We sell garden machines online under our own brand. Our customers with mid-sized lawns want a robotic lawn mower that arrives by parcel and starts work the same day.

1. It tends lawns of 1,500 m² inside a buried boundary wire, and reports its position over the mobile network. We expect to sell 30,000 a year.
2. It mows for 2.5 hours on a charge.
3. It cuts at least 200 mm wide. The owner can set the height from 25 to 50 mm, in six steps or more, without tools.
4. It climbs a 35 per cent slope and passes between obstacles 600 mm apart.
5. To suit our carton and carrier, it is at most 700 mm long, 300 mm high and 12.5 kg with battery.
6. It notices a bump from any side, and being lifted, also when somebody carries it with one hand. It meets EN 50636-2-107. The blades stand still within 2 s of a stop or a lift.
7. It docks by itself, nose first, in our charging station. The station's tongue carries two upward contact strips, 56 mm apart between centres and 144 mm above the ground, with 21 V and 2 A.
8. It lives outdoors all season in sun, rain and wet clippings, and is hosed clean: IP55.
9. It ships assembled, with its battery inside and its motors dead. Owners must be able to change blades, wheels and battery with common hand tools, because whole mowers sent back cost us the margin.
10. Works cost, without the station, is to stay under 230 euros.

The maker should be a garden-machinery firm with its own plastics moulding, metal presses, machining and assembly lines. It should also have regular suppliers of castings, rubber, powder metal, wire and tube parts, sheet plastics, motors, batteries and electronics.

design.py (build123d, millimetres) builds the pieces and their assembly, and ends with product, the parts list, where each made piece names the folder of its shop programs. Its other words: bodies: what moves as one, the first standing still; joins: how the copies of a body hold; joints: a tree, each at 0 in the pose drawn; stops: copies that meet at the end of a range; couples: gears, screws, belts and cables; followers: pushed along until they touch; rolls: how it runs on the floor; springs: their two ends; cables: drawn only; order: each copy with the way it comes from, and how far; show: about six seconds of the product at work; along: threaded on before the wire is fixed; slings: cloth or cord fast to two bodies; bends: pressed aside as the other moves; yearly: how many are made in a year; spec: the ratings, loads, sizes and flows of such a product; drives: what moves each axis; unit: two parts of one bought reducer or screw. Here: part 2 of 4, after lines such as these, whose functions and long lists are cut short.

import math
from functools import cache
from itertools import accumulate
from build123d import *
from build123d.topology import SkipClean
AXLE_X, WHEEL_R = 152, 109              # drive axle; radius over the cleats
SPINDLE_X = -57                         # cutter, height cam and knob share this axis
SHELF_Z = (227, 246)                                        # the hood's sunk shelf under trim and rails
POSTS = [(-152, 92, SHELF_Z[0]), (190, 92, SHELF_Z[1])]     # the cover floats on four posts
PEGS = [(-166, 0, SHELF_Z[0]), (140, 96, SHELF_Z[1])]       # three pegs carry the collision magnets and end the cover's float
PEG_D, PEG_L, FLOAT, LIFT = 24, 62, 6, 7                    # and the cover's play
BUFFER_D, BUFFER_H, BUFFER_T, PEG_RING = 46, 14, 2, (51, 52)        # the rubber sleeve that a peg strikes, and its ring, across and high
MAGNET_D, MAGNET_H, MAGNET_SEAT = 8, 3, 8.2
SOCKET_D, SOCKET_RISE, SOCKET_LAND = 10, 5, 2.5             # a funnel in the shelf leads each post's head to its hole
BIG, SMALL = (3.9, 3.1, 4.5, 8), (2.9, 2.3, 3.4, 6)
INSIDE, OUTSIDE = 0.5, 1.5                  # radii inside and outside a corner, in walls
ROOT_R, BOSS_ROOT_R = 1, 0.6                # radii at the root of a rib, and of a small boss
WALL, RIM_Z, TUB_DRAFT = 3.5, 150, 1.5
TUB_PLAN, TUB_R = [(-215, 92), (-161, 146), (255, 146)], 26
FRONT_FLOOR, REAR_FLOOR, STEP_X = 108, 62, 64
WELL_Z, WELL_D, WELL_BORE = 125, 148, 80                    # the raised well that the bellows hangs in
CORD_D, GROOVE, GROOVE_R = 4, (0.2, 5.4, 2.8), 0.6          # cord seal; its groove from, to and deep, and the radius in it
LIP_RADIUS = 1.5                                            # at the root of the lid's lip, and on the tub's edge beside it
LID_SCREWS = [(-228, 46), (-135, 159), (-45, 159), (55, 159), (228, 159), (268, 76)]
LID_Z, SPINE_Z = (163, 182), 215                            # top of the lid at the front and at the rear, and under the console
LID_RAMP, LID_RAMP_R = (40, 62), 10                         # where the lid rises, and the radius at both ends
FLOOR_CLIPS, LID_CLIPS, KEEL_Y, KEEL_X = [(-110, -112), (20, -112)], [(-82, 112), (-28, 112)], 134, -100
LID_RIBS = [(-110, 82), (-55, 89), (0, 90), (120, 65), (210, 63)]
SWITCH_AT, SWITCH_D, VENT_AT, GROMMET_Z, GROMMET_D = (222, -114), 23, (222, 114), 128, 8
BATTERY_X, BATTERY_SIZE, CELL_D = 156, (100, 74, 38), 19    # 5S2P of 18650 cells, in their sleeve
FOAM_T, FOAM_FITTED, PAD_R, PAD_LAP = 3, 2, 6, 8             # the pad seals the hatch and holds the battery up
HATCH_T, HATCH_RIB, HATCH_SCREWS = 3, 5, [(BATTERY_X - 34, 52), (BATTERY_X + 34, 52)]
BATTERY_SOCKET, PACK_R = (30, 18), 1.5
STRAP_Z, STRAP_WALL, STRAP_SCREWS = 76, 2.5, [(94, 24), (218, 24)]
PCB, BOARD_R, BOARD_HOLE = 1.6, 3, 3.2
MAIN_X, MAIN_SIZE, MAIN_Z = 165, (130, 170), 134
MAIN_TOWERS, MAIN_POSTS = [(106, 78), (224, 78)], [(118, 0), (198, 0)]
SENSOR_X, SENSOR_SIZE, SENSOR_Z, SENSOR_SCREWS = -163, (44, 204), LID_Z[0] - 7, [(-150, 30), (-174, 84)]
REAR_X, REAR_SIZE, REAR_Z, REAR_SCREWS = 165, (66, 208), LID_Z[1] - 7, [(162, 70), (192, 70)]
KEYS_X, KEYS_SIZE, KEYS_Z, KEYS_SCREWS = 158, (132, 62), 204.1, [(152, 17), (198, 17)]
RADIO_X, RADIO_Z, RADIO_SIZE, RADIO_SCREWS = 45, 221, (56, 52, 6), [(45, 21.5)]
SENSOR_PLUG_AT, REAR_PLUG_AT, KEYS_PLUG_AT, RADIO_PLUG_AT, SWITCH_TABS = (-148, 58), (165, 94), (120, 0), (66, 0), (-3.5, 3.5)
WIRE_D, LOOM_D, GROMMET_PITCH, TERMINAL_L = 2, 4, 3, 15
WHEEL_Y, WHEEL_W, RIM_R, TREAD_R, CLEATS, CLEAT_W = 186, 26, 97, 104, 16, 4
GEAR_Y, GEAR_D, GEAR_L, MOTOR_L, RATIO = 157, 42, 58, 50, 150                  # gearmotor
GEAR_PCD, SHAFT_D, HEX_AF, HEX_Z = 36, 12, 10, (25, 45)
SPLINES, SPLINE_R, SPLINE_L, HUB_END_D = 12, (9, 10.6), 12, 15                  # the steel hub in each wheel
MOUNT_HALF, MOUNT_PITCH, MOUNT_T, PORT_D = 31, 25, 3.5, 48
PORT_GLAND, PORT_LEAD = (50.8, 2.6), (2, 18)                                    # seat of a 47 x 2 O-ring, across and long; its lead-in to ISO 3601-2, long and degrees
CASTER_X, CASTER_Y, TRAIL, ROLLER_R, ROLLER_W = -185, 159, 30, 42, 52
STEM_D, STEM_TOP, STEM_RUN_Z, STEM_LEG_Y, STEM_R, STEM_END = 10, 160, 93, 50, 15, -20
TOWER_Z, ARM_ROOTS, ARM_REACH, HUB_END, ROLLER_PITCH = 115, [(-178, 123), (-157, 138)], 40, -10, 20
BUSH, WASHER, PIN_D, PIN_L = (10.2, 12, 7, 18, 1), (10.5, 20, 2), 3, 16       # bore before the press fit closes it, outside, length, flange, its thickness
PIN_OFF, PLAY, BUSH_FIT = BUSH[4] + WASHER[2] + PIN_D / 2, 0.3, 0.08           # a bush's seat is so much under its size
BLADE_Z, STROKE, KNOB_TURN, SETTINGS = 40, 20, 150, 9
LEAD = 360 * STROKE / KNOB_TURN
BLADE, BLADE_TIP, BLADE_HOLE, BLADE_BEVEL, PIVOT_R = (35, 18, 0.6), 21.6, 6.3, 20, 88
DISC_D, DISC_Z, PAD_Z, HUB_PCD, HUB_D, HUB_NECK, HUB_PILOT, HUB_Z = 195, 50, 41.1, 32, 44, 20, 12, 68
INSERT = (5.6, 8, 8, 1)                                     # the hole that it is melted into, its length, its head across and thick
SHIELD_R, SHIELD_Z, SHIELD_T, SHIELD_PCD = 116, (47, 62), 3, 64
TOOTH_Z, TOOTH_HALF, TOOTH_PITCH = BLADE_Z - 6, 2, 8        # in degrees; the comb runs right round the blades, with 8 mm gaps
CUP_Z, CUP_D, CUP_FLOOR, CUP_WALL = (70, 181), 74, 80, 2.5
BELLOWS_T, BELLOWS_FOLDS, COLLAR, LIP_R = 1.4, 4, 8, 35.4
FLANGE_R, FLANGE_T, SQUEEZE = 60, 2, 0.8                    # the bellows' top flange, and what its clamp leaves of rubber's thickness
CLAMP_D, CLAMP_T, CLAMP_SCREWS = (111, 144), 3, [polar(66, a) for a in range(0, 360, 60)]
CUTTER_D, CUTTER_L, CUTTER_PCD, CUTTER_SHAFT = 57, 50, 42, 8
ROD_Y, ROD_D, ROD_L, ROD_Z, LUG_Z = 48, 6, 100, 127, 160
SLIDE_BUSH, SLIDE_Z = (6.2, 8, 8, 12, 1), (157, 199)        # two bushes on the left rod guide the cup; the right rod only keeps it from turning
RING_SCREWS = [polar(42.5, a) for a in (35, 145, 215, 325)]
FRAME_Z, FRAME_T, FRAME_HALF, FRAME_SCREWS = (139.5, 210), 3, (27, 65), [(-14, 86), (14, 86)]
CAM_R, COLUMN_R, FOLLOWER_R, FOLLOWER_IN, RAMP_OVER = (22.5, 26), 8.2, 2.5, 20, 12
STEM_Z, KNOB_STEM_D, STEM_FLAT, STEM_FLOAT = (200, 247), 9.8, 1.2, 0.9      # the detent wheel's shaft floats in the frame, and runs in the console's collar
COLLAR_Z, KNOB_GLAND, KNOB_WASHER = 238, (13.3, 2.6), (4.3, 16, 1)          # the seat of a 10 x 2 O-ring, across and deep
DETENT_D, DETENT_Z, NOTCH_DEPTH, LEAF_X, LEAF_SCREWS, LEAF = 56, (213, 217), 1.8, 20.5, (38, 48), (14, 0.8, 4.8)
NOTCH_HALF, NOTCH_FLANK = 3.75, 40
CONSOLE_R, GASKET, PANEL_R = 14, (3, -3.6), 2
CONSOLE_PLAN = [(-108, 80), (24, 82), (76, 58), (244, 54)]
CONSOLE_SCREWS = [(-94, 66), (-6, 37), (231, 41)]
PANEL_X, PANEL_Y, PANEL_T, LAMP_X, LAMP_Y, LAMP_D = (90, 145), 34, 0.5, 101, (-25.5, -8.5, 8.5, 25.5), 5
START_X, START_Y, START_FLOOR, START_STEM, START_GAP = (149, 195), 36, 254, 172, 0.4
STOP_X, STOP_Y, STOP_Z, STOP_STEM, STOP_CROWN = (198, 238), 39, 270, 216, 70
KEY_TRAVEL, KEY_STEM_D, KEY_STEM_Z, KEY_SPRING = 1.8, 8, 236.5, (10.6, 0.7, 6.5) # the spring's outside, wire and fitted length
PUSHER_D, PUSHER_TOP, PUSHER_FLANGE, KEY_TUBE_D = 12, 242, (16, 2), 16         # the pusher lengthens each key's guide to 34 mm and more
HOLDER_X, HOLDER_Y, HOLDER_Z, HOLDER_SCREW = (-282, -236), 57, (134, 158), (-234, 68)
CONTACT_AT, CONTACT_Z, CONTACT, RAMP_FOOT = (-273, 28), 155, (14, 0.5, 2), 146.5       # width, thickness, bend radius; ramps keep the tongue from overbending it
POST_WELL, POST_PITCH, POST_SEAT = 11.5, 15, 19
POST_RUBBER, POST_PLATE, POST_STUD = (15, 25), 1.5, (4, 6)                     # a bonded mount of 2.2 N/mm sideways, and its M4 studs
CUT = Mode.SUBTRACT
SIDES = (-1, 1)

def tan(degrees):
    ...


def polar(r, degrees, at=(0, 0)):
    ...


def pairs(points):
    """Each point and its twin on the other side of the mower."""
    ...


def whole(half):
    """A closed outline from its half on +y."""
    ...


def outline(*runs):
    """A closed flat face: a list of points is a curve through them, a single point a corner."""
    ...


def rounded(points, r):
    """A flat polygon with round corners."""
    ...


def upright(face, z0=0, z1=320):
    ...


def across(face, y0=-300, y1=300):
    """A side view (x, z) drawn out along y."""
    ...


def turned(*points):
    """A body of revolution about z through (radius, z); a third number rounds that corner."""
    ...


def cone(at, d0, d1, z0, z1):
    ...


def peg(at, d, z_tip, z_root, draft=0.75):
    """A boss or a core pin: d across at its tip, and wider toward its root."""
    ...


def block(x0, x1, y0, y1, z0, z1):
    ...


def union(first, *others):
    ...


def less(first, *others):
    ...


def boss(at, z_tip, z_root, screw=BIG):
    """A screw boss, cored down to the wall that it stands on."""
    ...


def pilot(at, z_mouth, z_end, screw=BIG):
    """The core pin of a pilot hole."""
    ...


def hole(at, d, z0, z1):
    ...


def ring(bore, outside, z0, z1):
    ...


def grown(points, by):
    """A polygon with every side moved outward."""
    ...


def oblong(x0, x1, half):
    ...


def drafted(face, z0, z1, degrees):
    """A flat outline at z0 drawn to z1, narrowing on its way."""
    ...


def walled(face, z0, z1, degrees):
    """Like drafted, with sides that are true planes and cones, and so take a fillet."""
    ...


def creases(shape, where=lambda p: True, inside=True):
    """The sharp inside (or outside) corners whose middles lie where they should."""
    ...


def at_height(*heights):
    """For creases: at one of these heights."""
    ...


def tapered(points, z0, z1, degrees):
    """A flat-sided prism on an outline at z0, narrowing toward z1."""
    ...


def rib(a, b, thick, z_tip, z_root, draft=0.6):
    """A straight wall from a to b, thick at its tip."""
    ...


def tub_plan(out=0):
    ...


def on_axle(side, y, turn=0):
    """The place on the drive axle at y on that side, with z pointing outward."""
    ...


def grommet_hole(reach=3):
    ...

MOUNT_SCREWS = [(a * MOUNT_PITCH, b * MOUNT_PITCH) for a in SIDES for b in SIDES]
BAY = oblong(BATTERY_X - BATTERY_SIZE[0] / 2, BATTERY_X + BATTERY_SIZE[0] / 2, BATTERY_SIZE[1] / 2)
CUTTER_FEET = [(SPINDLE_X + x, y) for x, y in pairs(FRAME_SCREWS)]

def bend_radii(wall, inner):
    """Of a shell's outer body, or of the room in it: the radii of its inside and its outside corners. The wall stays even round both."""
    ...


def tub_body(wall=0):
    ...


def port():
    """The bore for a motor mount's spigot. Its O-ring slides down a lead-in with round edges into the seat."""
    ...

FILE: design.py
def make_tub():
    front, rear, deep = FRONT_FLOOR + WALL, REAR_FLOOR + WALL, RIM_Z - GROOVE[2] - WALL
    with BuildPart() as tub:
        add(tub_body())
        add(walled(tub_plan(GROOVE[1] + 2.6), RIM_Z, deep, 1))
        fillet(creases(tub.part, at_height(deep)), INSIDE * WALL)
        # two keels stiffen the step in the floor
        add([rib((KEEL_X, s * KEEL_Y), (STEP_X + 10.5, s * KEEL_Y), 2.2, REAR_FLOOR + 8, FRONT_FLOOR + 1) for s in SIDES])
        # ports for the gearmotors
        for s in SIDES:
            add([on_axle(s, GEAR_Y) * p for p in (peg((0, 0), PORT_D + 8, 0, -14), *(peg(p, BIG[3], 0, -14) for p in MOUNT_SCREWS))])
        fillet(creases(tub.part), ROOT_R)
        # ears for the lid's screws and the contact holder
        ears = pairs([*LID_SCREWS, HOLDER_SCREW])
        add([peg(p, 8.4, RIM_Z - 13, RIM_Z) for p in ears])
        for x, y in ears:
            inward = (x, y - math.copysign(14, y)) if abs(y) > TUB_PLAN[-1][1] else (x - math.copysign(20 if x == HOLDER_SCREW[0] else 14, x), y)
            add(rib((x, y), inward, 2.4, RIM_Z - 12, RIM_Z))
        # arms and towers for the casters
        for s in SIDES:
            at = (CASTER_X, s * CASTER_Y)
            add(peg(at, BUSH[1] + 5.4, TOWER_Z, RIM_Z))
            roots = [(x, s * y) for x, y in ARM_ROOTS]
            add([rib(at, root, 2.6, TOWER_Z + 3, RIM_Z) for root in roots])
            add(tapered([at, *roots], RIM_Z, RIM_Z - WALL, 0))
        add(tub_body(WALL), mode=CUT)
        fillet(creases(tub.part, lambda p: math.hypot(p.X - CASTER_X, abs(p.Y) - CASTER_Y) < ARM_REACH and p.Z < RIM_Z - 1), ROOT_R)
        fillet(tub.faces().sort_by(Axis.Z)[-1].inner_wires().sort_by(SortBy.LENGTH)[-1].edges(), LIP_RADIUS)        # leads the lid's lip in
        add(less(upright(tub_plan(GROOVE[1]), RIM_Z - GROOVE[2], RIM_Z + 1), upright(tub_plan(GROOVE[0]))), mode=CUT)
        fillet(creases(tub.part, at_height(RIM_Z - GROOVE[2])), GROOVE_R)
        # the feet of the cutter's frame, the seats of its rods and the blind bosses of the bellows' clamp
        clamp = [(SPINDLE_X + x, y) for x, y in CLAMP_SCREWS]
        add([boss(p, FRAME_Z[0], front) for p in CUTTER_FEET])
        add([peg((SPINDLE_X, s * ROD_Y), 11, SLIDE_Z[0] - SLIDE_BUSH[4] - STROKE, WELL_Z + 1) for s in SIDES] + [peg(p, SMALL[3] + 0.4, WELL_Z + 9.6, WELL_Z + 1) for p in clamp])
        add([rib(polar(WELL_D / 2 + 2, a, (SPINDLE_X, 0)), polar(reach, a, (SPINDLE_X, 0)), 1.8, front + 10, front - 1) for a, reach in ((0, 116), (40, 150), (-40, 150), (140, 172), (-140, 172), (180, 155.5))])
        # bosses for the battery strap, hollow towers for the main board
        add([boss(p, STRAP_Z, rear) for p in pairs(STRAP_SCREWS)])
        # the battery's bay is open below; the hatch's screws end in blind bosses
        add(tapered(grown(BAY, 2.9), rear - 1, rear + 6, 0.6))
        add([rib((x, math.copysign(BATTERY_SIZE[1] / 2 + 1.6, y)), (x, math.copysign(142.5, y)), 2, rear + 5, rear - 1) for x, y in pairs(HATCH_SCREWS)])
        add([peg(p, BIG[3], REAR_FLOOR + 12.6, rear - 1) for p in pairs(HATCH_SCREWS)])
        add([shape for p in pairs(MAIN_TOWERS) for shape in (peg(p, 11, MAIN_Z - 10, rear - 1, 1.5), peg(p, SMALL[3], MAIN_Z, MAIN_Z - 11))])
        fillet(creases(tub.part, at_height(front, WELL_Z + WALL)), ROOT_R)
        fillet(creases(tub.part, lambda p: p.X > STEP_X + 16 and rear - 1 < p.Z < rear + 8), ROOT_R)
        for x, y in FLOOR_CLIPS:        # clips for the charging wires
            add([rib((x, y + a), (x, y + b), 2, front + 16, front - 1) for a, b in ((-6, -1.2), (1.2, 6))])
        add([tapered(grown(BAY, 0.5), REAR_FLOOR - 1, rear + 7, -0.6), *(pilot(p, REAR_FLOOR, REAR_FLOOR + 10.4) for p in pairs(HATCH_SCREWS))], mode=CUT)
        add([cut for p in pairs(MAIN_TOWERS) for cut in (peg(p, 5.6, MAIN_Z - 13, REAR_FLOOR - 1, 1.5), pilot(p, MAIN_Z, MAIN_Z - 10.4, SMALL))], mode=CUT)
        add([peg((SPINDLE_X, 0), WELL_BORE, WELL_Z - 1, WELL_Z + WALL + 1), *(pilot(p, WELL_Z, WELL_Z + 7.4, SMALL) for p in clamp)], mode=CUT)
        r, mouth = ROD_D / 2 - 0.03, SLIDE_Z[0] - SLIDE_BUSH[4] - STROKE
        add([Location((SPINDLE_X, s * ROD_Y)) * turned((0, ROD_Z), (r, ROD_Z), (r, mouth - 0.5), (r + 0.5, mouth), (0, mouth)) for s in SIDES], mode=CUT)
        add([pilot(p, RIM_Z, RIM_Z - 11.2) for p in ears], mode=CUT)
        for s in SIDES:
            add(Location((CASTER_X, s * CASTER_Y)) * bush_bore(TOWER_Z, RIM_Z), mode=CUT)
            add([on_axle(s, GEAR_Y) * p for p in (port(), *(pilot(p, 0, -12) for p in MOUNT_SCREWS))], mode=CUT)
        add([hole(p, d, REAR_FLOOR - 1, rear + 1) for p, d in ((SWITCH_AT, SWITCH_D + 0.2), (VENT_AT, 12))] + [grommet_hole()], mode=CUT)
    return tub.part


def bush_bore(z0, z1, bush=BUSH):
    """Seats for two flanged bushes, each with its lead-in, and the cored way between them."""
    r, deep = (bush[1] - BUSH_FIT) / 2, bush[2] - bush[4]
    seat = [(0, -1), (r + 0.35, -1), (r + 0.35, 0), (r + 0.03, 0.4), (r, 2.8), (r, deep - 0.3)]         # radius, depth
    return turned(*((a, z0 + d) for a, d in (*seat, (r - 0.15, deep + 0.8), (r - 0.75, deep + 0.8))), *((a, z1 - d) for a, d in (*seat, (r - 0.15, deep + 0.5))[::-1]))


def console_plan(out=0, past=0):
    *plan, (tail, half) = CONSOLE_PLAN
    return rounded(grown(whole([*plan, (tail + past, half)]), out), CONSOLE_R + out)


@cache
def lid_body(wall=0):
    """Low at the nose, higher over the main board, with the spine that carries the console. The gasket needs the whole of the spine's top."""
    (low, high, top), (hollow, full) = (z - wall for z in (*LID_Z, SPINE_Z)), bend_radii(WALL, wall)
    with BuildPart() as body:
        add(across(outline((-300, 100), (-300, low), (LID_RAMP[0] + wall / 2, low), (LID_RAMP[1] + wall / 2, high), (340, high), (340, 100))))
        fillet(creases(body.part), LID_RAMP_R + wall)
        fillet(creases(body.part, lambda p: abs(p.X - LID_RAMP[1]) < WALL and not round(p.Y), inside=False), LID_RAMP_R - wall)
        add(walled(console_plan(3.5 - wall, 40), top, low - 1, -1.5))
        fillet(creases(body.part), hollow)
        add(walled(tub_plan(-WALL - 0.4 - wall + bool(wall) * tan(2)), RIM_Z - 3 - bool(wall), SPINE_Z + 1, 2), mode=Mode.INTERSECT)
        fillet(creases(body.part, lambda p: RIM_Z < p.Z < SPINE_Z - 1, inside=False), full)
    return body.part


def on_lid(points):
    """The places on the lid under points of the hood's shelf."""
    return [(x, y, z - SHELF_Z[0] + LID_Z[0]) for x, y, z in pairs(points)]


def make_lid():
    with BuildPart() as lid:
        add(lid_body())
        with BuildSketch(Plane.XY.offset(RIM_Z)):
            add(tub_plan(GROOVE[1] + 2.6))
            with Locations(*pairs(LID_SCREWS)):
                Circle(7)
            with Locations(*pairs(LID_SCREWS)):
                Circle(BIG[2] / 2, mode=CUT)
        extrude(amount=WALL)
        fillet(creases(lid.part, at_height(RIM_Z + WALL)), INSIDE * WALL)
        fillet(creases(lid.part, at_height(RIM_Z)), LIP_RADIUS)
        add(lid_body(WALL), mode=CUT)
        for x, y in pairs(LID_RIBS):
            top = LID_Z[x > RADIO_X] - WALL
            add(rib((x, y + math.copysign(1, y)), (x, math.copysign(139.5, y)), 2, top - 7, top + 1))
        fillet(creases(lid.part, lambda p: any(abs(p.X - x) < 2 for x, _ in LID_RIBS)), ROOT_R)
        # the rings that stop the cover's pegs near their roots, each with a rib that leads a knock into the spine
        for x, y, z in on_lid(PEGS):
            top, spine = z + PEG_RING[1], (x, math.copysign(CONSOLE_PLAN[2][1] + 1, y)) if y else (CONSOLE_PLAN[0][0] - 3, 0)
            add([peg((x, y), PEG_RING[0], top, z - 1), rib((x, y), spine, 2, SPINE_Z - 1, z - 1)])
            add(cone((x, y), BUFFER_D - 1.4, BUFFER_D - 0.3, z, top), mode=CUT)
        fillet(creases(lid.part, lambda p: p.Z > RIM_Z + WALL), ROOT_R)
        # wells for the posts' plungers, with bosses for their caps; bosses for the boards and the radio
        boards = [(p, z, top) for screws, z, top in ((SENSOR_SCREWS, SENSOR_Z, LID_Z[0]), (REAR_SCREWS, REAR_Z, LID_Z[1])) for p in pairs(screws)]
        caps = [((x + s * POST_PITCH, y), z) for x, y, z in on_lid(POSTS) for s in SIDES]
        add([peg((x, y), 20.6, z + POST_WELL, z - 1) for x, y, z in on_lid(POSTS)] + [peg(p, SMALL[3], z + POST_WELL, z - 1, 0.6) for p, z in caps])
        add([shape for p, z, top in boards for shape in (peg(p, SMALL[3], z, top - 1), peg(p, SMALL[3], top + 4, top - 1))])
        add([peg(p, SMALL[3], RADIO_Z, SPINE_Z - 1) for p in pairs(RADIO_SCREWS)] + [peg(p, SMALL[3], KEYS_Z, SPINE_Z - 1) for p in pairs(KEYS_SCREWS)])
        fillet([edge for edge in creases(lid.part) if edge.is_closed], BOSS_ROOT_R)
        add([pilot(p, z, top + 2.2, SMALL) for p, z, top in boards] + [pilot(p, z + POST_WELL, z, SMALL) for p, z in caps], mode=CUT)
        add([pilot(p, RADIO_Z, SPINE_Z - WALL - 0.5, SMALL) for p in pairs(RADIO_SCREWS)] + [pilot(p, KEYS_Z, SPINE_Z - 1.8, SMALL) for p in pairs(KEYS_SCREWS)], mode=CUT)
        add([peg((x, y), 16.3, z, z + POST_WELL + 1, 0.55) for x, y, z in on_lid(POSTS)], mode=CUT)
        # each well and each ring has a drain
        add([rib((x, y), (x, y + math.copysign(12, y)), 2, z, z + POST_WELL + 1) for x, y, z in on_lid(POSTS)], mode=CUT)
        add([rib((x, y), (x, y + math.copysign(30, y)), 8, z, z + PEG_RING[1] + 1) for x, y, z in on_lid(PEGS)], mode=CUT)
        for x, y in LID_CLIPS:
            add([rib((x, y + s * (LOOM_D / 2 + 0.15)), (x, y + s * 7), 2, RIM_Z - 5, LID_Z[0] - 1) for s in SIDES])
        # openings for the cutter's frame, the radio's plug, the light guide and the keys' pushers
        with BuildSketch(Plane.XY.offset(SPINE_Z - WALL)):
            with Locations((SPINDLE_X, 0)):
                RectangleRounded(76, 2 * FRAME_HALF[1] - 4, 10)
            with Locations(RADIO_PLUG_AT):
                RectangleRounded(12, 28, 3)
            with Locations((LAMP_X, 0)):
                RectangleRounded(10, 2 * LAMP_Y[-1] + 10, 4)
            with Locations((START_STEM, 0), (STOP_STEM, 0)):
                Circle(PUSHER_FLANGE[0] / 2 + 5)
            with Locations(*pairs(CONSOLE_SCREWS)):
                Circle(BIG[2] / 2)
        extrude(amount=WALL, mode=CUT)
    return lid.part


def make_buffer():
    """z = 0 is the top of its ring, in which it sits tight; its bore runs parallel to the peg."""
    r, bore = BUFFER_D / 2, lambda z: PEG_D / 2 + FLOAT + (PEG_RING[1] - 2 + z) * tan(1)
    with BuildPart() as buffer:
        add(turned((bore(-BUFFER_H), -BUFFER_H), (r - 0.8, -BUFFER_H), (r - 0.13, 1 - BUFFER_H), (r, 0), (r + 2, 0), (r + 2, BUFFER_T), (bore(0) + 1.5, BUFFER_T), (bore(0), 0)))
    return buffer.part


def make_cord_seal():
    with BuildPart() as cord:
        path = tub_plan(GROOVE[0] + CORD_D / 2).outer_wire()
        with BuildSketch(Plane(path @ 0, z_dir=path % 0)):
            Circle(CORD_D / 2)
        sweep(path=path)
    return cord.part


def make_battery():
    length, width, height = BATTERY_SIZE
    with BuildPart() as pack:
        with BuildSketch(Plane.XZ):
            with Locations((0, height / 2)), GridLocations(CELL_D, CELL_D, 5, 2):
                Circle(CELL_D / 2 - 0.1)
            with Locations((0, height / 2)):
                Rectangle(4 * CELL_D + 8, CELL_D + 8)
        extrude(amount=width / 2 - 4, both=True)
        holders = [block(-length / 2, length / 2, s * (width / 2 - 6), s * width / 2, 0, height) for s in SIDES]
        add([holder.fillet(PACK_R, holder.edges()) for holder in holders])                                     # end holders
        add(block(length / 2 - 4, length / 2, -width / 2, width / 2, 6, height - 6))                             # protection board
        x, y = BATTERY_SOCKET
        add([block(x - 8, x + 8, y - 6, y + 6, height / 2, height), Location((x, y, height)) * plug(6)])         # its socket, with the lead's plug in it
    return pack.part


PAD_SIZE = [size + 2 * PAD_LAP for size in BATTERY_SIZE[:2]]
HATCH_Z = REAR_FLOOR - FOAM_FITTED


def make_battery_pad():
    with BuildPart() as pad:
        with BuildSketch():
            RectangleRounded(*PAD_SIZE, PAD_R)
        extrude(amount=FOAM_T)
    return pad.part


def make_battery_hatch():
    """The pad lies in a low fence; four seats bear on the tub, and set its squeeze."""
    reach, half, under = PAD_SIZE[0] / 2 + 2.5, HATCH_SCREWS[0][1] + 9, HATCH_Z - HATCH_T
    plan = lambda inset_: rounded(oblong(BATTERY_X - reach + inset_, BATTERY_X + reach - inset_, half - inset_), 8 - inset_)
    fence = lambda out: rounded(grown(BAY, PAD_LAP + out), PAD_R + out)
    with BuildPart() as hatch:
        add(drafted(plan(0), HATCH_Z, under - HATCH_RIB, 1))
        add(drafted(plan(2.4), under, under - HATCH_RIB - 1, -1), mode=CUT)
        add([rib((BATTERY_X + x, 1.2 - half), (BATTERY_X + x, half - 1.2), 1.8, under - HATCH_RIB, under + 1) for x in (-46, -22, 0, 22, 46)])
        add(less(upright(fence(1.6), HATCH_Z - 1, HATCH_Z + 1.5), upright(fence(0.2))))
        add([peg(p, 12, REAR_FLOOR, HATCH_Z - 1) for p in pairs(HATCH_SCREWS)])
        add([cut for p in pairs(HATCH_SCREWS) for cut in (peg(p, 8.2, REAR_FLOOR - WALL, under - 1), hole(p, BIG[2], under, REAR_FLOOR))], mode=CUT)
    return hatch.part


def make_battery_strap():
    top, (length, width, _), w = REAR_FLOOR + BATTERY_SIZE[2], BATTERY_SIZE, STRAP_WALL
    plan = lambda out: rounded(oblong(BATTERY_X - length / 2 - out, BATTERY_X + length / 2 + out, width / 2 + out), PACK_R + out)
    with BuildPart() as strap:
        add(walled(plan(w + 0.3), top + w, STRAP_Z, -1))
        fillet(creases(strap.part, at_height(top + w), inside=False), OUTSIDE * w)
        add(upright(rounded(oblong(STRAP_SCREWS[0][0] - 7, STRAP_SCREWS[1][0] + 7, STRAP_SCREWS[0][1] + 8), 7), STRAP_Z, STRAP_Z + w))
        add(walled(plan(0.4), top, STRAP_Z - 1, -1), mode=CUT)
        add([shape for p in MAIN_POSTS for shape in (peg(p, 9.6, MAIN_Z - 10, top + 1, 1.5), peg(p, SMALL[3], MAIN_Z, MAIN_Z - 11))])
        fillet(creases(strap.part, at_height(STRAP_Z + w, top, top + w)), INSIDE * w)
        with BuildSketch(Plane.XY.offset(top)):
            with Locations((BATTERY_X, 0)), GridLocations(1, 36, 1, 2):
                RectangleRounded(length - 14, 20, 4)
        extrude(amount=3, mode=CUT)
        add([cut for p in MAIN_POSTS for cut in (peg(p, 5, MAIN_Z - 13, top - 1, 1.5), pilot(p, MAIN_Z, MAIN_Z - 10.4, SMALL))], mode=CUT)
        add([hole(p, BIG[2], STRAP_Z, STRAP_Z + 3) for p in pairs(STRAP_SCREWS)], mode=CUT)
    return strap.part


def board(size, holes):
    with BuildPart() as blank:
        with BuildSketch():
            RectangleRounded(*size, BOARD_R)
            with Locations(*holes):
                Circle(BOARD_HOLE / 2, mode=CUT)
        extrude(amount=PCB)
    return blank.part


MAIN_HOLES = [(x - MAIN_X, y) for x, y in pairs(MAIN_TOWERS + MAIN_POSTS)]
SENSOR_HOLES = [(x - SENSOR_X, y) for x, y in pairs(SENSOR_SCREWS)]
REAR_HOLES = [(x - REAR_X, y) for x, y in pairs(REAR_SCREWS)]
KEYS_HOLES = [(x - KEYS_X, y) for x, y in pairs(KEYS_SCREWS)]


def make_main_board():
    return board(MAIN_SIZE, MAIN_HOLES)


def make_sensor_board():
    return board(SENSOR_SIZE, SENSOR_HOLES)


def make_rear_board():
    return board(REAR_SIZE, REAR_HOLES)


def make_key_board():
    return board(KEYS_SIZE, KEYS_HOLES)


def make_contact_holder():
    (x0, x1), (z0, z1), w = HOLDER_X, HOLDER_Z, 2.5
    roof = [upright(rounded(oblong(x0, x1, HOLDER_Y + 1), 3), z0 - 1, z1 + 9)]      # the outline of the roof and its two ears
    with BuildPart() as holder:
        add(upright(rounded(oblong(x0 - 5, x1 + 15, HOLDER_SCREW[1] + 12), 3), z1, z1 + w))
        for s in SIDES:
            add(rib((x0 + 16, s * (HOLDER_Y - 0.6)), (x1 - 3.5, s * (HOLDER_Y - 0.6)), 2.4, z0, z1))      # cheek
            add(rib((x0 + 1, s * 6), (x1 - 1, s * 6), 1.8, z0 + 6, z1))                                    # the fins that centre the station's tongue
            x, y = HOLDER_SCREW
            roof += [block(x - 7, x + 7, s * (HOLDER_Y - 4), s * y, z0 - 1, z1 + 9), hole((x, s * y), 14, z0 - 1, z1 + 9)]
            add(peg((x, s * y), 12.4, RIM_Z, z1))
            add([peg((x, s * y), 8.2, RIM_Z + w, z1 + w + 1), hole((x, s * y), BIG[2], RIM_Z, RIM_Z + w)], mode=CUT)
            x, y = CONTACT_AT[0], s * CONTACT_AT[1]
            add([peg((x, y), 7, CONTACT_Z, z1), peg((x, y), SMALL[3], z1 + 8, z1 + 1)])
            # a fence and the ramp keep the contact from turning
            fence, side = x - CONTACT_HOLE - 1.2, y - s * (CONTACT[0] / 2 + 1.3)
            ramp = less(rib((x0 + 1, side), (x1 - 1, side), 1.8, RAMP_FOOT, z1), across(outline((x0, RAMP_FOOT - 1), (x0 + 11, RAMP_FOOT - 1), (x0, z1 - 2))))
            add([rib((fence, y - 5), (fence, y + 5), 1.8, CONTACT_Z - 2, z1), ramp])
            add(pilot((x, y), CONTACT_Z, z1 + 6.2, SMALL), mode=CUT)
        fillet(creases(holder.part, lambda p: abs(p.Z - z1) < 0.01 and abs(abs(p.Y) - CONTACT_AT[1]) > 6), ROOT_R)
        fillet(creases(holder.part, at_height(z1 + w)), BOSS_ROOT_R)
        add(union(*roof), mode=Mode.INTERSECT)
    return holder.part


def bent_strip(width, thick, radius, runs):
    """A strip along x whose underside starts at the origin. runs: a straight length, then the angle that it bends up by, and so on."""
    at, way, upper, lower = Vector(0, thick / 2), 0, [], []
    for length, angle in zip(runs[::2], [*runs[1::2], 0]):
        across_, end = Vector(*polar(thick / 2, way + 90)), at + Vector(*polar(length, way))
        for side, s in ((upper, 1), (lower, -1)):
            side.append(Edge.make_line(at + across_ * s, end + across_ * s))
        at = end
        if angle:
            turn, r = math.copysign(90, angle), radius + thick / 2
            centre = end + Vector(*polar(r, way + turn))
            for side, s in ((upper, 1), (lower, -1)):
                side.append(Edge.make_three_point_arc(*(centre + Vector(*polar(r - s * thick / 2 * turn / 90, way - turn + angle * k / 2)) for k in range(3))))
            at, way = centre + Vector(*polar(r, way - turn + angle)), way + angle
    ends = [Edge.make_line(upper[k] @ t, lower[k] @ t) for k, t in ((0, 0), (-1, 1))]
    return across(Face(Wire([*upper, *lower, *ends])), -width / 2, width / 2)


CONTACT_RUNS, CONTACT_HOLE = [10, -25, 30, 60, 5], 5       # it trails, and hangs free; the station's tongue lifts it 2.5 mm with 3.8 N, and 5 mm at most


def make_contact():
    with BuildPart() as contact:
        add(bent_strip(*CONTACT, CONTACT_RUNS))
        add(hole((CONTACT_HOLE, 0), 3.2, -1, 1), mode=CUT)
    return contact.part


# ================================================================ posts of the cover
STUD_PIN = 3        # the hole that is moulded for a stud, and then drilled and tapped


def make_plunger(bore=POST_STUD[0]):
    flange, seat, thread = POST_WELL - LIFT, POST_SEAT, POST_SEAT - POST_STUD[1] - 2
    with BuildPart() as plunger:
        add(turned((MAGNET_SEAT / 2, 0), (7.95, 0), (8, flange), (5.15, flange), (4.95, seat), (bore / 2, seat), (bore / 2, thread), (2.6, thread), (2.9, MAGNET_H), (MAGNET_SEAT / 2, MAGNET_H)))
    return plunger.part


def make_post_cap():
    with BuildPart() as cap:
        with BuildSketch():
            Circle(10.5)
            SlotCenterToCenter(2 * POST_PITCH, 9)
            with GridLocations(2 * POST_PITCH, 1, 2, 1):
                Circle(SMALL[2] / 2, mode=CUT)
        extrude(amount=2.5)
        add(peg((0, 0), 14.6, 6.5, 2))
        add(peg((0, 0), 10.5, 7, -1, 0.6), mode=CUT)
    return cap.part


HEAD_SEAT = SHELF_Z[0] + SOCKET_RISE - SOCKET_LAND - LID_Z[0] - POST_SEAT - POST_RUBBER[1]     # from the rubber mount to the throat of the hood's funnel
HEAD_TOP = HEAD_SEAT + SOCKET_LAND + 6


def post_head_core(bore, past=0):
    """The stud's hole, and the bore and the slit that let the barbs close."""
    end = HEAD_TOP + 1 + past
    return union(hole((0, 0), bore, 0, HEAD_SEAT), peg((0, 0), 6.2, POST_STUD[1] + 2, end, 0.6), rib((0, -9.5), (0, 9.5), 2, HEAD_SEAT - 11, end))


def make_post_head(bore=POST_STUD[0]):
    foot, neck, top = POST_RUBBER[0] / 2, SOCKET_D / 2 - 0.1, HEAD_SEAT + SOCKET_LAND + 0.15
    with BuildPart() as head:
        add(turned((0, 0), (foot, 0), (foot, 2), (neck, 2.6), (neck, HEAD_SEAT - 3.7), (neck + 2.6, HEAD_SEAT - 3.3), (neck + 2.6, HEAD_SEAT - 2.5), (neck, HEAD_SEAT + 0.1),
                   (neck, top), (neck + 0.6, top + 0.3), (neck + 0.6, top + 1.6), (neck + 0.2, top + 3.6), (neck - 0.6, HEAD_TOP), (0, HEAD_TOP)))
        with BuildSketch(Plane.XY.offset(top - 1)):       # the barbs run out toward the slit, and their ramps let go at about 75 N
            Circle(neck + 2)
            Ellipse(neck + 0.7, neck + 0.05, mode=CUT)
        extrude(amount=HEAD_TOP - top + 2, mode=CUT)
        add(post_head_core(bore), mode=CUT)
    return head.part


def make_post_plate():
    """Either end of a rubber mount; its stud points down."""
    r, stud = POST_RUBBER[0] / 2 - 0.3, POST_STUD[0] / 2
    return lathed((0, -POST_STUD[1]), (stud - 0.5, -POST_STUD[1]), (stud, 0.5 - POST_STUD[1]), (stud, 0), (r, 0), (r, POST_PLATE), (0, POST_PLATE))


def make_post_rubber():
    r, top = POST_RUBBER[0] / 2, POST_RUBBER[1] - POST_PLATE
    return lathed((0, POST_PLATE), (r, POST_PLATE), (r, top), (0, top))


def coil(outside, wire, length):
    with BuildPart() as spring:
        add(ring(outside - 2 * wire, outside, 0, length))
    return spring.part


def make_key_spring():
    return coil(*KEY_SPRING)


# ================================================================ drive: z points outward from the gearbox's face
GEAR_SCREWS = [polar(GEAR_PCD / 2, a) for a in range(0, 360, 90)]
BEARING_D, BEARING_W, BEARING_Z, SEAL_Z = 24, 6, 2.5, 11
SEAL_SEAT = 21.8        # 0.2 under the rubber-covered seals, for the scatter of a moulded bore


def make_motor_mount(stock=0):
    """Seats for a 6901 bearing (24 N7, bored; stock is what the mould leaves in it) and a 12 x 22 x 7 lip seal; the spigot enters the tub's port,
    and its shoulder pushes the greased O-ring past the port's lead-in."""
    mouth, seat, shoulder = BEARING_D / 2 - stock / 2, BEARING_D / 2 - stock, PORT_GLAND[0] / 2 - 0.2
    with BuildPart() as mount:
        add(drafted(rounded(oblong(-MOUNT_HALF, MOUNT_HALF, MOUNT_HALF), 6), 0, MOUNT_T, 1))
        add(turned((0, 1), (14.7, 1), (14.4, SEAL_Z + 7.5), (0, SEAL_Z + 7.5)))
        add(turned((GEAR_D / 2 + 0.2, 0), (shoulder, 0), (shoulder, -PORT_LEAD[0]), (PORT_D / 2 - 0.15, -PORT_LEAD[0]), (PORT_D / 2 - 0.25, -8), (PORT_D / 2 - 0.8, -9), (GEAR_D / 2 + 0.35, -9)))
        add([rib(polar(13.5, a), polar(27, a), 2, MOUNT_T + 6, 1) for a in range(45, 360, 90)])
        add(turned((0, -1), (12.5, -1), (12.5, 0), (mouth, 12.5 - mouth), (seat, BEARING_Z + BEARING_W), (10, BEARING_Z + BEARING_W), (10, SEAL_Z), (SEAL_SEAT / 2, SEAL_Z), (SEAL_SEAT / 2, SEAL_Z + 7), (11.4, SEAL_Z + 7.5), (11.4, SEAL_Z + 8), (0, SEAL_Z + 8)), mode=CUT)
        add([hole(p, d, 0, MOUNT_T) for points, d in ((MOUNT_SCREWS, BIG[2]), (GEAR_SCREWS, 3.4)) for p in points], mode=CUT)
    return mount.part


def make_gearbox():
    """The ring gear's housing, with its front bearing; its planets are not drawn."""
    r = GEAR_D / 2
    with BuildPart() as box:
        add(turned((SHAFT_D / 2 + 0.03, 0), (9.8, 0), (9.8, BEARING_Z), (11.88, BEARING_Z), (11.88, 0), (r, 0), (r, -GEAR_L), (2.6, -GEAR_L), (2.6, 3 - GEAR_L), (r - 4, 3 - GEAR_L), (r - 4, -12), (SHAFT_D / 2 + 0.03, -12)))
        add([hole(p, 3, -7, 0) for p in GEAR_SCREWS], mode=CUT)
    return box.part


def hexagon(flats):
    return [polar(flats / math.sqrt(3), a) for a in range(0, 360, 60)]


def make_output_shaft():
    """The shaft with its hexagon, and the three planet carriers as one stack."""
    stack = [(r, -12.1 - 14 * k - z) for k in range(3) for r, z in ((16, 0), (16, 10), (6, 10), (6, 14))][:-2]
    with BuildPart() as shaft:
        add(turned((0, HEX_Z[0]), (SHAFT_D / 2, HEX_Z[0]), (SHAFT_D / 2, -12.1), *stack, (4.1, stack[-1][1]), (4.1, stack[-1][1] + 9), (0, stack[-1][1] + 9)))
        add(upright(rounded(hexagon(HEX_AF), 1), HEX_Z[0], HEX_Z[1] - 0.3))
        add([hole((0, 0), 6, HEX_Z[1] - 14, HEX_Z[1]), turned((4.2, HEX_Z[1]), (7, HEX_Z[1]), (7, HEX_Z[1] - 2.8))], mode=CUT)
    return shaft.part

def motor_can(d, length, bore, shaft):
    """A brushless motor's can below z = 0, with its stator pack, windings and bearings."""
    r, b, s = d / 2, bore / 2, shaft / 2 + 0.02
    return turned((s, 0), (r, 0), (r, 1 - length), (r - 1, -length), (0, -length), (0, 2 - length), (s, 2 - length), (s, 9 - length), (b + 2, 9 - length), (b + 2, 14 - length), (b, 14 - length), (b, -12), (b + 2, -12), (b + 2, -7), (s, -7))


def motor_rotor(length, bore, shaft, top):
    b, s = bore / 2 - 0.5, shaft / 2
    return turned((0, top), (s, top), (s, -7.1), (s + 1.5, -7.1), (s + 1.5, -12), (b, -12), (b, 14 - length), (s + 1.5, 14 - length), (s + 1.5, 9.1 - length), (s, 9.1 - length), (s, 2.5 - length), (0, 2.5 - length))


def make_drive_stator():
    with BuildPart() as stator:
        add(motor_can(GEAR_D, MOTOR_L, 22, 5))
    return stator.part


def make_drive_rotor():
    with BuildPart() as rotor:
        add(motor_rotor(MOTOR_L, 22, 5, 9))
        add(hole((0, 0), 8, 8.2, 16.5))      # sun pinion
    return rotor.part


WHEEL_HUB = [z + GEAR_Y - WHEEL_Y for z in HEX_Z]
SPLINE_Z, WEB_Z, WHEEL_CAP = WHEEL_HUB[0] + 3, (19, 23), (14.5, 5.4)
HUB_ENDS = [(WHEEL_HUB[0], SPLINE_Z), (WHEEL_HUB[1], SPLINE_Z + SPLINE_L)]


def hub_section():
    root, tip = SPLINE_R
    with BuildSketch(mode=Mode.PRIVATE) as section:
        Circle(root)
        with PolarLocations(root, SPLINES):
            Rectangle(2 * (tip - root), 2.4)
        fillet(section.vertices(), 0.5)
    return section.face()


def hub_end(z_tip, z_root):
    return peg((0, 0), HUB_END_D, z_tip, z_root, 8)


def hub_outside():
    return union(upright(hub_section(), SPLINE_Z, SPLINE_Z + SPLINE_L), *(hub_end(*end) for end in HUB_ENDS))


def hub_bore(past=0):
    return upright(rounded(hexagon(HEX_AF + 0.06), 0.8), WHEEL_HUB[0] - past, WHEEL_HUB[1] + past)


def make_wheel_hub():
    """The wheel's screw clamps it, steel on steel, against the shaft's shoulder."""
    with BuildPart() as hub:
        add(hub_outside())
        add(hub_bore(), mode=CUT)
    return hub.part


def make_wheel():
    """z runs outward from the wheel's inner face."""
    mid, (hub0, hub1), (web0, web1), nave = WHEEL_W / 2, WHEEL_HUB, WEB_Z, SPLINE_R[1] + 2.3
    with BuildPart() as wheel:
        add(turned((RIM_R - 0.3, 0), (RIM_R, mid - 1.5), (RIM_R + 2, mid - 1.5), (RIM_R + 2, mid + 1.5), (RIM_R, mid + 1.5), (RIM_R - 0.3, WHEEL_W), (RIM_R - 4, WHEEL_W), (RIM_R - 5.5, web1), (15.4, web1),
                   (15, hub1 - 3), (0, hub1 - 3), (0, hub0 + 1), (nave, hub0 + 1), (nave + 0.2, hub1 - 6.5), (18.2, hub1 - 6.5), (18.6, web0), (RIM_R - 4.2, web0), (RIM_R - 3.8, 0)))
        add([rib(polar(nave - 1, a), polar(RIM_R - 3, a), 2.2, 3, hub1 - 5) for a in range(0, 360, 60)])
        add([rib(polar(17, a), polar(RIM_R - 3, a), 2.4, hub1 - 5.5, web0 + 1) for a in range(0, 360, 60)])
        window = rounded([polar(40, 18), polar(84, 8), polar(88, 30), polar(84, 52), polar(40, 42)], 8)
        add([drafted(window.rotate(Axis.Z, a), web0 - 0.1, web1 + 0.1, -25) for a in range(0, 360, 60)], mode=CUT)
        add(hub_outside(), mode=CUT)
    return wheel.part


def make_tyre():
    mid = WHEEL_W / 2
    with BuildPart() as tyre:
        add(turned((RIM_R - 0.3, 0), (TREAD_R - 1.5, 0), (TREAD_R - 0.2, 1.5), (TREAD_R, mid), (TREAD_R - 0.2, WHEEL_W - 1.5), (TREAD_R - 1.5, WHEEL_W), (RIM_R - 0.3, WHEEL_W),
                   (RIM_R, mid + 1.5), (RIM_R + 2, mid + 1.5), (RIM_R + 2, mid - 1.5), (RIM_R, mid - 1.5)))
        section = [(TREAD_R - 1, -CLEAT_W / 2 - 1.2), (WHEEL_R, -CLEAT_W / 2 + 0.3), (WHEEL_R, CLEAT_W / 2 - 0.3), (TREAD_R - 1, CLEAT_W / 2 + 1.2)]
        cleat = union(*(tapered(section, mid, z, 0.6) for z in (2, WHEEL_W - 2)))
        add([cleat.rotate(Axis.Z, 360 * k / CLEATS) for k in range(CLEATS)])
    return tyre.part


def make_wheel_cap():
    """z = 0 is the underside of the 18 mm washer that it snaps over."""
    r, z = WHEEL_CAP
    with BuildPart() as cap:
        add(turned((0, z + 2.2), (r, z + 1.6), (r, z), (10.7, z), (10.6, -2.4), (9.2, -2.4), (8.68, -0.9), (8.68, -0.5), (9.08, 0), (9.08, 1.7), (8.4, 1.7), (8.3, 5.4), (0, 5.8)))
    return cap.part


# ================================================================ casters
STEM_CORNERS = [(0, 0, STEM_TOP), (0, 0, STEM_RUN_Z), (TRAIL, STEM_LEG_Y, STEM_RUN_Z), (TRAIL, STEM_LEG_Y, ROLLER_R), (TRAIL, STEM_END, ROLLER_R)]
SHANK_PINS = (RIM_Z + PIN_OFF + PLAY, TOWER_Z - PIN_OFF)
AXLE_PINS = (ROLLER_W / 2 + PIN_OFF, HUB_END - PIN_OFF - PLAY)
ROLLER_SCREWS = [(0, s * ROLLER_PITCH) for s in SIDES]


def cross_hole(z):
    """For a spring pin along y."""
    return Solid.make_cylinder(PIN_D / 2, 2 * PIN_L, Plane((0, -PIN_L, z), z_dir=(0, 1, 0)))


def make_caster_stem():
    with BuildPart() as stem:
        with BuildLine() as path:
            FilletPolyline(*STEM_CORNERS, radius=STEM_R)
        with BuildSketch(Plane.XY.offset(STEM_TOP)):
            Circle(STEM_D / 2)
        sweep(path=path.wire())
        chamfer([stem.edges().sort_by(Axis.Z)[-1], stem.edges().sort_by(Axis.Y)[0]], 0.5)
        add([cross_hole(z) for z in SHANK_PINS], mode=CUT)      # across the way it rolls, where a kerb bends it least
        add([hole((TRAIL, y), PIN_D, ROLLER_R - 6, ROLLER_R + 6) for y in AXLE_PINS], mode=CUT)
    return stem.part


def roller_shell():
    """Half of the barrel, open at z = 0."""
    r, half, w = ROLLER_R, ROLLER_W / 2, 3.5
    outside = [(r, 0), (r - 0.8, 9), (r - 2.8, 17), (r - 5.4, 23.4), (r - 8.5, half)]
    inside = [(r - 9.6, half - w), (r - 7.6, 19.6), (r - 5.6, 14), (r - 4.2, 8), (r - w, 0)]
    return Solid.revolve(Plane.XZ * outline(outside, (0, half), (0, half - w), inside), 360, Axis.Z)


def make_roller_hub():
    half = ROLLER_W / 2
    with BuildPart() as hub:
        add(roller_shell())
        add(peg((0, 0), BUSH[1] + 5, HUB_END, half - 1, 1.5))
        add([boss(p, 0, half - 3.5, SMALL) for p in ROLLER_SCREWS])
        add(ring(2 * ROLLER_R - 7, 2 * ROLLER_R - 4.7, -2, 0))
        add(bush_bore(HUB_END, half), mode=CUT)
    return hub.part


def make_roller_cap():
    half = ROLLER_W / 2
    with BuildPart() as cap:
        add(roller_shell())
        add([peg(p, 10.4, 0, half - 1) for p in ROLLER_SCREWS])
        add([peg(p, 6.2, 2.5, half + 1) for p in ROLLER_SCREWS], mode=CUT)
        add([hole(p, SMALL[2], 0, 3) for p in ROLLER_SCREWS], mode=CUT)
        add(ring(2 * ROLLER_R - 12, 2 * ROLLER_R - 4, 0, 2.3), mode=CUT)
    return cap.part


# ================================================================ cutter and lift: on the spindle's axis, at their heights
CUTTER_SCREWS = [polar(CUTTER_PCD / 2, a) for a in range(45, 360, 90)]
HUB_SCREWS = [polar(HUB_PCD / 2, a) for a in (60, 180, 300)]
SHIELD_SCREWS = [polar(SHIELD_PCD / 2, a) for a in range(0, 360, 90)]
BLADE_ANGLES = (0, 120, 240)
HUB_SEAT, HUB_FLANGE, SHAFT_END, SET_SCREW_Z = DISC_Z + 3, DISC_Z + 9, DISC_Z + 4, HUB_Z - 4.5


def make_cutter_stator():
    """Its can is below z = 0; the shaft's way is up."""
    with BuildPart() as stator:
        add(motor_can(CUTTER_D, CUTTER_L, 30, CUTTER_SHAFT))
        add(ring(CUTTER_SHAFT + 0.04, 16, 0, 2))
        add([hole(p, 4, -7, 0) for p in CUTTER_SCREWS], mode=CUT)
    return stator.part


def make_cutter_rotor():
    end = CUP_FLOOR - SHAFT_END
    with BuildPart() as rotor:
        add(motor_rotor(CUTTER_L, 30, CUTTER_SHAFT, end))
        add([block(CUTTER_SHAFT / 2 - 0.5, 6, -4, 4, end - 13, end), hole((0, 0), 4, end - 9, end)], mode=CUT)
        add(turned((CUTTER_SHAFT / 2 - 0.015, end - 15), (5, end - 15), (5, end), (CUTTER_SHAFT / 2 - 0.4, end), (CUTTER_SHAFT / 2 - 0.015, end - 0.4)), mode=CUT)      # a slip fit in the hub
    return rotor.part


def make_cutter_hub():
    neck, spigot = HUB_NECK / 2, HUB_PILOT / 2
    with BuildPart() as hub:
        add(turned((2.25, DISC_Z), (spigot - 0.5, DISC_Z), (spigot, DISC_Z + 0.5), (spigot, HUB_SEAT), (HUB_D / 2, HUB_SEAT), (HUB_D / 2, HUB_FLANGE), (neck, HUB_FLANGE), (neck, HUB_Z - 0.5), (neck - 0.5, HUB_Z),
                   (CUTTER_SHAFT / 2 + 0.4, HUB_Z), (CUTTER_SHAFT / 2, HUB_Z - 0.4), (CUTTER_SHAFT / 2, SHAFT_END), (2.25, SHAFT_END)))
        add([hole(p, 4, HUB_SEAT, HUB_FLANGE) for p in HUB_SCREWS], mode=CUT)
        add(Solid.make_cylinder(2, 12, Plane((0, 0, SET_SCREW_Z), z_dir=(1, 0, 0))), mode=CUT)
    return hub.part


def make_disc():
    r, rim, bore = DISC_D / 2, PAD_Z + INSERT[3], HUB_PILOT / 2 + 0.1
    with BuildPart() as disc:
        add(turned((bore, DISC_Z), (34, DISC_Z), (70, rim), (r - 0.6, rim), (r, rim + 7), (r - 2.5, rim + 7), (r - 3, rim + 3), (70.3, rim + 3), (34.3, HUB_SEAT), (bore + 0.5, HUB_SEAT), (bore, HUB_SEAT - 0.5)))
        for a in BLADE_ANGLES:
            at = polar(PIVOT_R, a)
            add(peg(at, 2 * INSERT[0], PAD_Z + INSERT[1] + 3.2, rim + 1))
            add(hole(at, INSERT[0], PAD_Z, PAD_Z + INSERT[1] + 1), mode=CUT)
        add([hole(p, 4.5, DISC_Z, HUB_SEAT) for p in HUB_SCREWS], mode=CUT)
    return disc.part


def make_blade():
    """It swings about the origin; both long edges cut."""
    length, width, t = BLADE
    with BuildPart() as blade:
        with BuildSketch(Plane.YZ.offset(BLADE_TIP - length)):
            Trapezoid(width, t, BLADE_BEVEL, align=(Align.CENTER, Align.MIN))
        extrude(amount=length)
        add(hole((0, 0), BLADE_HOLE, 0, t), mode=CUT)
    return blade.part


BLADE_SCREW = (10, 2.4, 6, 1.2, 6)      # head across and high, shoulder across and long, M4 thread's length
M4_BLANK, RELIEF, SOCKET = 3.55, (3.1, 1), (2.5, 2)


def make_blade_screw():
    """z = 0 is the shoulder's face."""
    head, high, shoulder, long, thread = BLADE_SCREW
    with BuildPart() as screw:
        add(turned((0, -thread), (2, -thread), (2, -RELIEF[1]), (RELIEF[0] / 2, -RELIEF[1]), (RELIEF[0] / 2, 0), (shoulder / 2, 0), (shoulder / 2, long), (head / 2, long), (head / 2, long + high - 1), (head / 2 - 1.5, long + high), (0, long + high)))
        add(tapered(hexagon(SOCKET[0]), long + high - SOCKET[1], long + high, 0), mode=CUT)
    return screw.part


def cup_slot():
    """The way out for the motor's leads."""
    return rib((30, 0), (45, 0), 14, CUP_Z[1] - 30, CUP_Z[1] + 1, 3)


def rod_slot(z0, z1):
    """It slides, greased, on the right rod, and takes up the error in the rods' spacing."""
    d = ROD_D + 0.25
    return upright(Location((0, ROD_Y)) * SlotOverall(d + 0.5, d, rotation=90, mode=Mode.PRIVATE).face(), z0, z1)


def make_motor_cup():
    (z0, z1), (low, high), lug, slot_ = CUP_Z, SLIDE_Z, SLIDE_BUSH[1] / 2 + 2.2, rod_slot(LUG_Z, CUP_Z[1])
    r0, r1 = CUP_D / 2, CUP_D / 2 + (z1 - z0) * tan(0.6)
    with BuildPart() as cup:
        add(turned((r0, z0), (r1, z1), (0, z1), (0, z0)))
        add([Location((0, -ROD_Y)) * turned((0, low), (lug, low), (lug + 0.3, z1), (lug + 0.05, high), (0, high)), peg((0, ROD_Y), 11, LUG_Z, z1)])
        add([rib((0, s * 36), (0, s * ROD_Y), 2.8, LUG_Z, z1) for s in SIDES])
        add([peg(p, SMALL[3], z1 - 11, z1) for p in RING_SCREWS] + [rib((x * 0.87, y * 0.87), (x, y), 2, z1 - 11, z1) for x, y in RING_SCREWS])
        fillet(creases(cup.part, lambda p: p.Z > LUG_Z + 1 and abs(p.X) < 3 and abs(p.Y) < r1 + 1), ROOT_R)
        fillet(creases(cup.part, lambda p: abs(p.X) > 10), BOSS_ROOT_R)
        add(peg((0, 0), 2 * (r0 - CUP_WALL) + 0.2, CUP_FLOOR, z1 + 1, 0.6), mode=CUT)
        add(turned((13.5, z0 - 1), (r0 - CUP_WALL + 0.2, z0 - 1), (r0 - CUP_WALL, CUP_FLOOR - 3), (13.7, CUP_FLOOR - 3)), mode=CUT)
        fillet(creases(cup.part, at_height(CUP_FLOOR, CUP_FLOOR - 3)), INSIDE * CUP_WALL)
        add([peg(p, SMALL[3], z0, CUP_FLOOR - 2) for p in SHIELD_SCREWS])
        add([pilot(p, z0, z0 + 7.6, SMALL) for p in SHIELD_SCREWS], mode=CUT)
        add([hole((0, 0), SEAL_SEAT, z0, CUP_FLOOR - 3), hole((0, 0), 16.1, z0, CUP_FLOOR)], mode=CUT)       # seat of an 8 x 22 x 7 lip seal; the motor's pilot
        add([hole(p, 4.5, CUP_FLOOR - 3, CUP_FLOOR) for p in CUTTER_SCREWS], mode=CUT)
        add([Location((0, -ROD_Y)) * bush_bore(low, high, SLIDE_BUSH), peg((0, ROD_Y), ROD_D + 0.9, LUG_Z + 3, z1 + 1), slot_], mode=CUT)
        add([pilot(p, z1, z1 - 9, SMALL) for p in RING_SCREWS], mode=CUT)
        add(cup_slot(), mode=CUT)
    return cup.part


def make_shield():
    """It rises and falls with the blades. Its comb is to keep fingers off them at every height, and its roof keeps clippings off the bellows."""
    r, (hem, eaves), t, top, bore = SHIELD_R, SHIELD_Z, SHIELD_T, CUP_Z[0], HUB_D / 2 + 2
    with BuildPart() as shield:
        add(turned((bore, top), (46, top), (r - 7, eaves, 2 * t), (r - 1, eaves - 5, 2 * t), (r, hem), (r - t, hem), (r - t - 0.9, eaves - 6.5, t), (r - 8.3, eaves - t + 0.1, t), (45.8, top - t), (bore, top - t)))
        tooth = drafted(sector(r - t, r, -TOOTH_HALF, TOOTH_HALF), hem, TOOTH_Z, 1)
        add([tooth.rotate(Axis.Z, a) for a in range(TOOTH_PITCH // 2, 360, TOOTH_PITCH)])
        add([hole(p, SMALL[2], top - t, top) for p in SHIELD_SCREWS], mode=CUT)
        add(ring(2 * LIP_R - 0.8, CUP_D + 2 * BELLOWS_T + 0.8, top - SQUEEZE * BELLOWS_T, top), mode=CUT)      # squeezes the bellows' lip against the cup
    return shield.part


FOLLOWER_Z = CUP_Z[1] + 0.5
RAMP_Z = FOLLOWER_Z - FOLLOWER_R * math.hypot(1, LEAD / (2 * math.pi * (CAM_R[0] + 0.2))) - 0.02
CAM_FOOT = round(RAMP_Z - STROKE - 6, 1)


def make_lift_ring():
    """Closes the cup; its round finger rides on the height cam."""
    z, slot_ = CUP_Z[1], rod_slot(CUP_Z[1], CUP_Z[1] + 3)
    with BuildPart() as lift:
        with BuildSketch(Plane.XY.offset(z)):
            Circle(CUP_D / 2 + 1.5)
            SlotCenterPoint((0, ROD_Y - 10), (0, ROD_Y), 12)
            with Locations(*RING_SCREWS):
                Circle(5.5)
            Circle(CAM_R[1] + STEM_FLOAT + 0.8, mode=CUT)
            with Locations(*RING_SCREWS):
                Circle(SMALL[2] / 2, mode=CUT)
        extrude(amount=3)
        add(slot_, mode=CUT)
        with BuildSketch(Plane.XZ.offset(FOLLOWER_IN)):
            with Locations((0, FOLLOWER_Z)):
                Circle(FOLLOWER_R)
                Rectangle(2 * FOLLOWER_R, 2.5, align=(Align.CENTER, Align.MIN))
        extrude(amount=CUP_D / 2 - 3.5 - FOLLOWER_IN)
    return lift.part


def ramp(inner, outer, top, thick, over=RAMP_OVER):
    """A helical ledge that rises clockwise from above, so that turning it counter-clockwise lifts the finger at -y."""
    span = KNOB_TURN + over
    section = Plane.XZ * outline((inner, -thick), (outer, -thick), (outer, 0), (inner, 0))
    path = Helix(LEAD, LEAD * span / 180, outer, lefthand=True, mode=Mode.PRIVATE)
    return Location((0, 0, top - LEAD * span / 360), span - 90) * Solid.sweep(section, Wire(path.edges()), is_frenet=True)


def stem_end(z_tip, z_root, play=0):
    """An end of the detent wheel's shaft, round with one flat; with play, the socket for it."""
    flat, lean = KNOB_STEM_D / 2 - STEM_FLAT + play, abs(z_root - z_tip) * tan(0.55)
    return less(peg((0, 0), KNOB_STEM_D + 2 * play, z_tip, z_root, 0.55), across(outline((flat, z_tip), (12, z_tip), (12, z_root), (flat + lean, z_root)), -12, 12))


def lead_in(d, z, way):
    """What a chamfer takes from the mouth of a bore at z. way: 1 if the mouth faces up."""
    return turned((0, z), (d / 2 + 0.6, z), (d / 2 - 1.4, z - 2 * way), (0, z - 2 * way))


def broken_tip(d, z, way):
    """What a chamfer takes from a shaft's end at z. way: 1 if the end faces up."""
    return turned((d / 2 - 0.7, z), (d / 2 + 0.7, z), (d / 2 + 0.7, z - 2 * way))


def make_height_cam():
    """A ring wall with a helical crest, on a floor that hangs from the detent wheel by its column."""
    (inner, outer), top, floor = CAM_R, FRAME_Z[1] - 0.3, CAM_FOOT + 3
    with BuildPart() as cam:
        add(turned((inner - 3, CAM_FOOT), (outer, CAM_FOOT), (outer - 0.55, top), (inner + 0.55, top), (inner, floor, 1.5), (inner - 3, floor)))
        add(ramp(inner - 4, outer + 1, RAMP_Z, LEAD - 1), mode=Mode.INTERSECT)
        add(rib((0, inner - 5), (0, outer + 5), 17, CAM_FOOT, top, 1), mode=CUT)
        add(turned((0, CAM_FOOT), (outer, CAM_FOOT), (outer - 0.55 * 3 / (top - CAM_FOOT), floor), (COLUMN_R, floor, 1.5), (COLUMN_R - 0.6, top), (0, top)))
        add([peg((0, 0), 2 * COLUMN_R - 7, STEM_Z[0] - 2.7, CAM_FOOT - 1, 0.6), hole((0, 0), BIG[2], STEM_Z[0] - 3, top), stem_end(STEM_Z[0], top + 1, 0.06), lead_in(KNOB_STEM_D + 0.2, top, 1)], mode=CUT)
    return cam.part


def sector(r0, r1, a0, a1):
    arc = lambda r, *angles: Edge.make_three_point_arc(*(polar(r, a) for a in angles))
    mid = (a0 + a1) / 2
    return Face(Wire([arc(r0, a0, mid, a1), Edge.make_line(polar(r0, a1), polar(r1, a1)), arc(r1, a1, mid, a0), Edge.make_line(polar(r1, a0), polar(r0, a0))]))


SETTING_ANGLES = [KNOB_TURN * (2 * k / (SETTINGS - 1) - 1) for k in range(SETTINGS)]
STOP_HALF = (180 - KNOB_TURN) / 2


def make_detent_wheel():
    """One piece with the knob's shaft, whose two screw holes are blind: no rain passes inside the O-ring."""
    (z0, z1), (low, high), r = DETENT_Z, STEM_Z, DETENT_D / 2
    with BuildPart() as wheel:
        add([peg((0, 0), DETENT_D, z1, z0), peg((0, 0), KNOB_STEM_D, high, z0, 0.55), stem_end(low, z0)])
        add(upright(sector(r - 1, r + 6, 90 - STOP_HALF, 90 + STOP_HALF), z0, z0 + 3))      # the tab that ends its turn
        flank = [(NOTCH_HALF - depth / tan(NOTCH_FLANK), z1 - depth) for depth in (NOTCH_DEPTH, -0.2)]
        notch = Solid.extrude(Plane.YZ.offset(LEAF_X - LEAF[0] / 2 - 0.5) * outline(*flank, *((-y, z) for y, z in flank[::-1])), (LEAF[0] + 2, 0, 0))
        add([notch.rotate(Axis.Z, a) for a in SETTING_ANGLES], mode=CUT)
        flat, middle = KNOB_STEM_D / 2 - STEM_FLAT, (low + high) / 2
        add(across(outline((flat, high), (12, high), (12, COLLAR_Z - 5), (flat + 1.4, COLLAR_Z - 0.9), (flat + 0.09, COLLAR_Z + 0.3)), -12, 12), mode=CUT)
        add([broken_tip(KNOB_STEM_D, high, 1), broken_tip(KNOB_STEM_D, low, -1), pilot((0, 0), high, middle + 1.3), pilot((0, 0), low, middle - 1.3)], mode=CUT)
    return wheel.part


LEAF_RUNS, LEAF_HOLES = [LEAF_SCREWS[1] + 5 - 8.6, -NOTCH_FLANK, 2.5, 2 * NOTCH_FLANK, 2.5], [5, 5 + LEAF_SCREWS[1] - LEAF_SCREWS[0]]
LEAF_Z, LEAF_FREE = DETENT_Z[1] + 2.6, 15       # it presses with 14 N, and holds 0.3 N m against the cutter's 0.1


def make_detent_leaf():
    with BuildPart() as leaf:
        add(bent_strip(*LEAF, LEAF_RUNS))
        add([hole((x, 0), 3.2, -1, 1) for x in LEAF_HOLES], mode=CUT)
    return leaf.part


def frame_arch():
    """The opening that the cup rises in."""
    return rib((-34, 0), (34, 0), 2 * (ROD_Y - 7), FRAME_Z[1] - 2.5, FRAME_Z[0] - 1, 3)
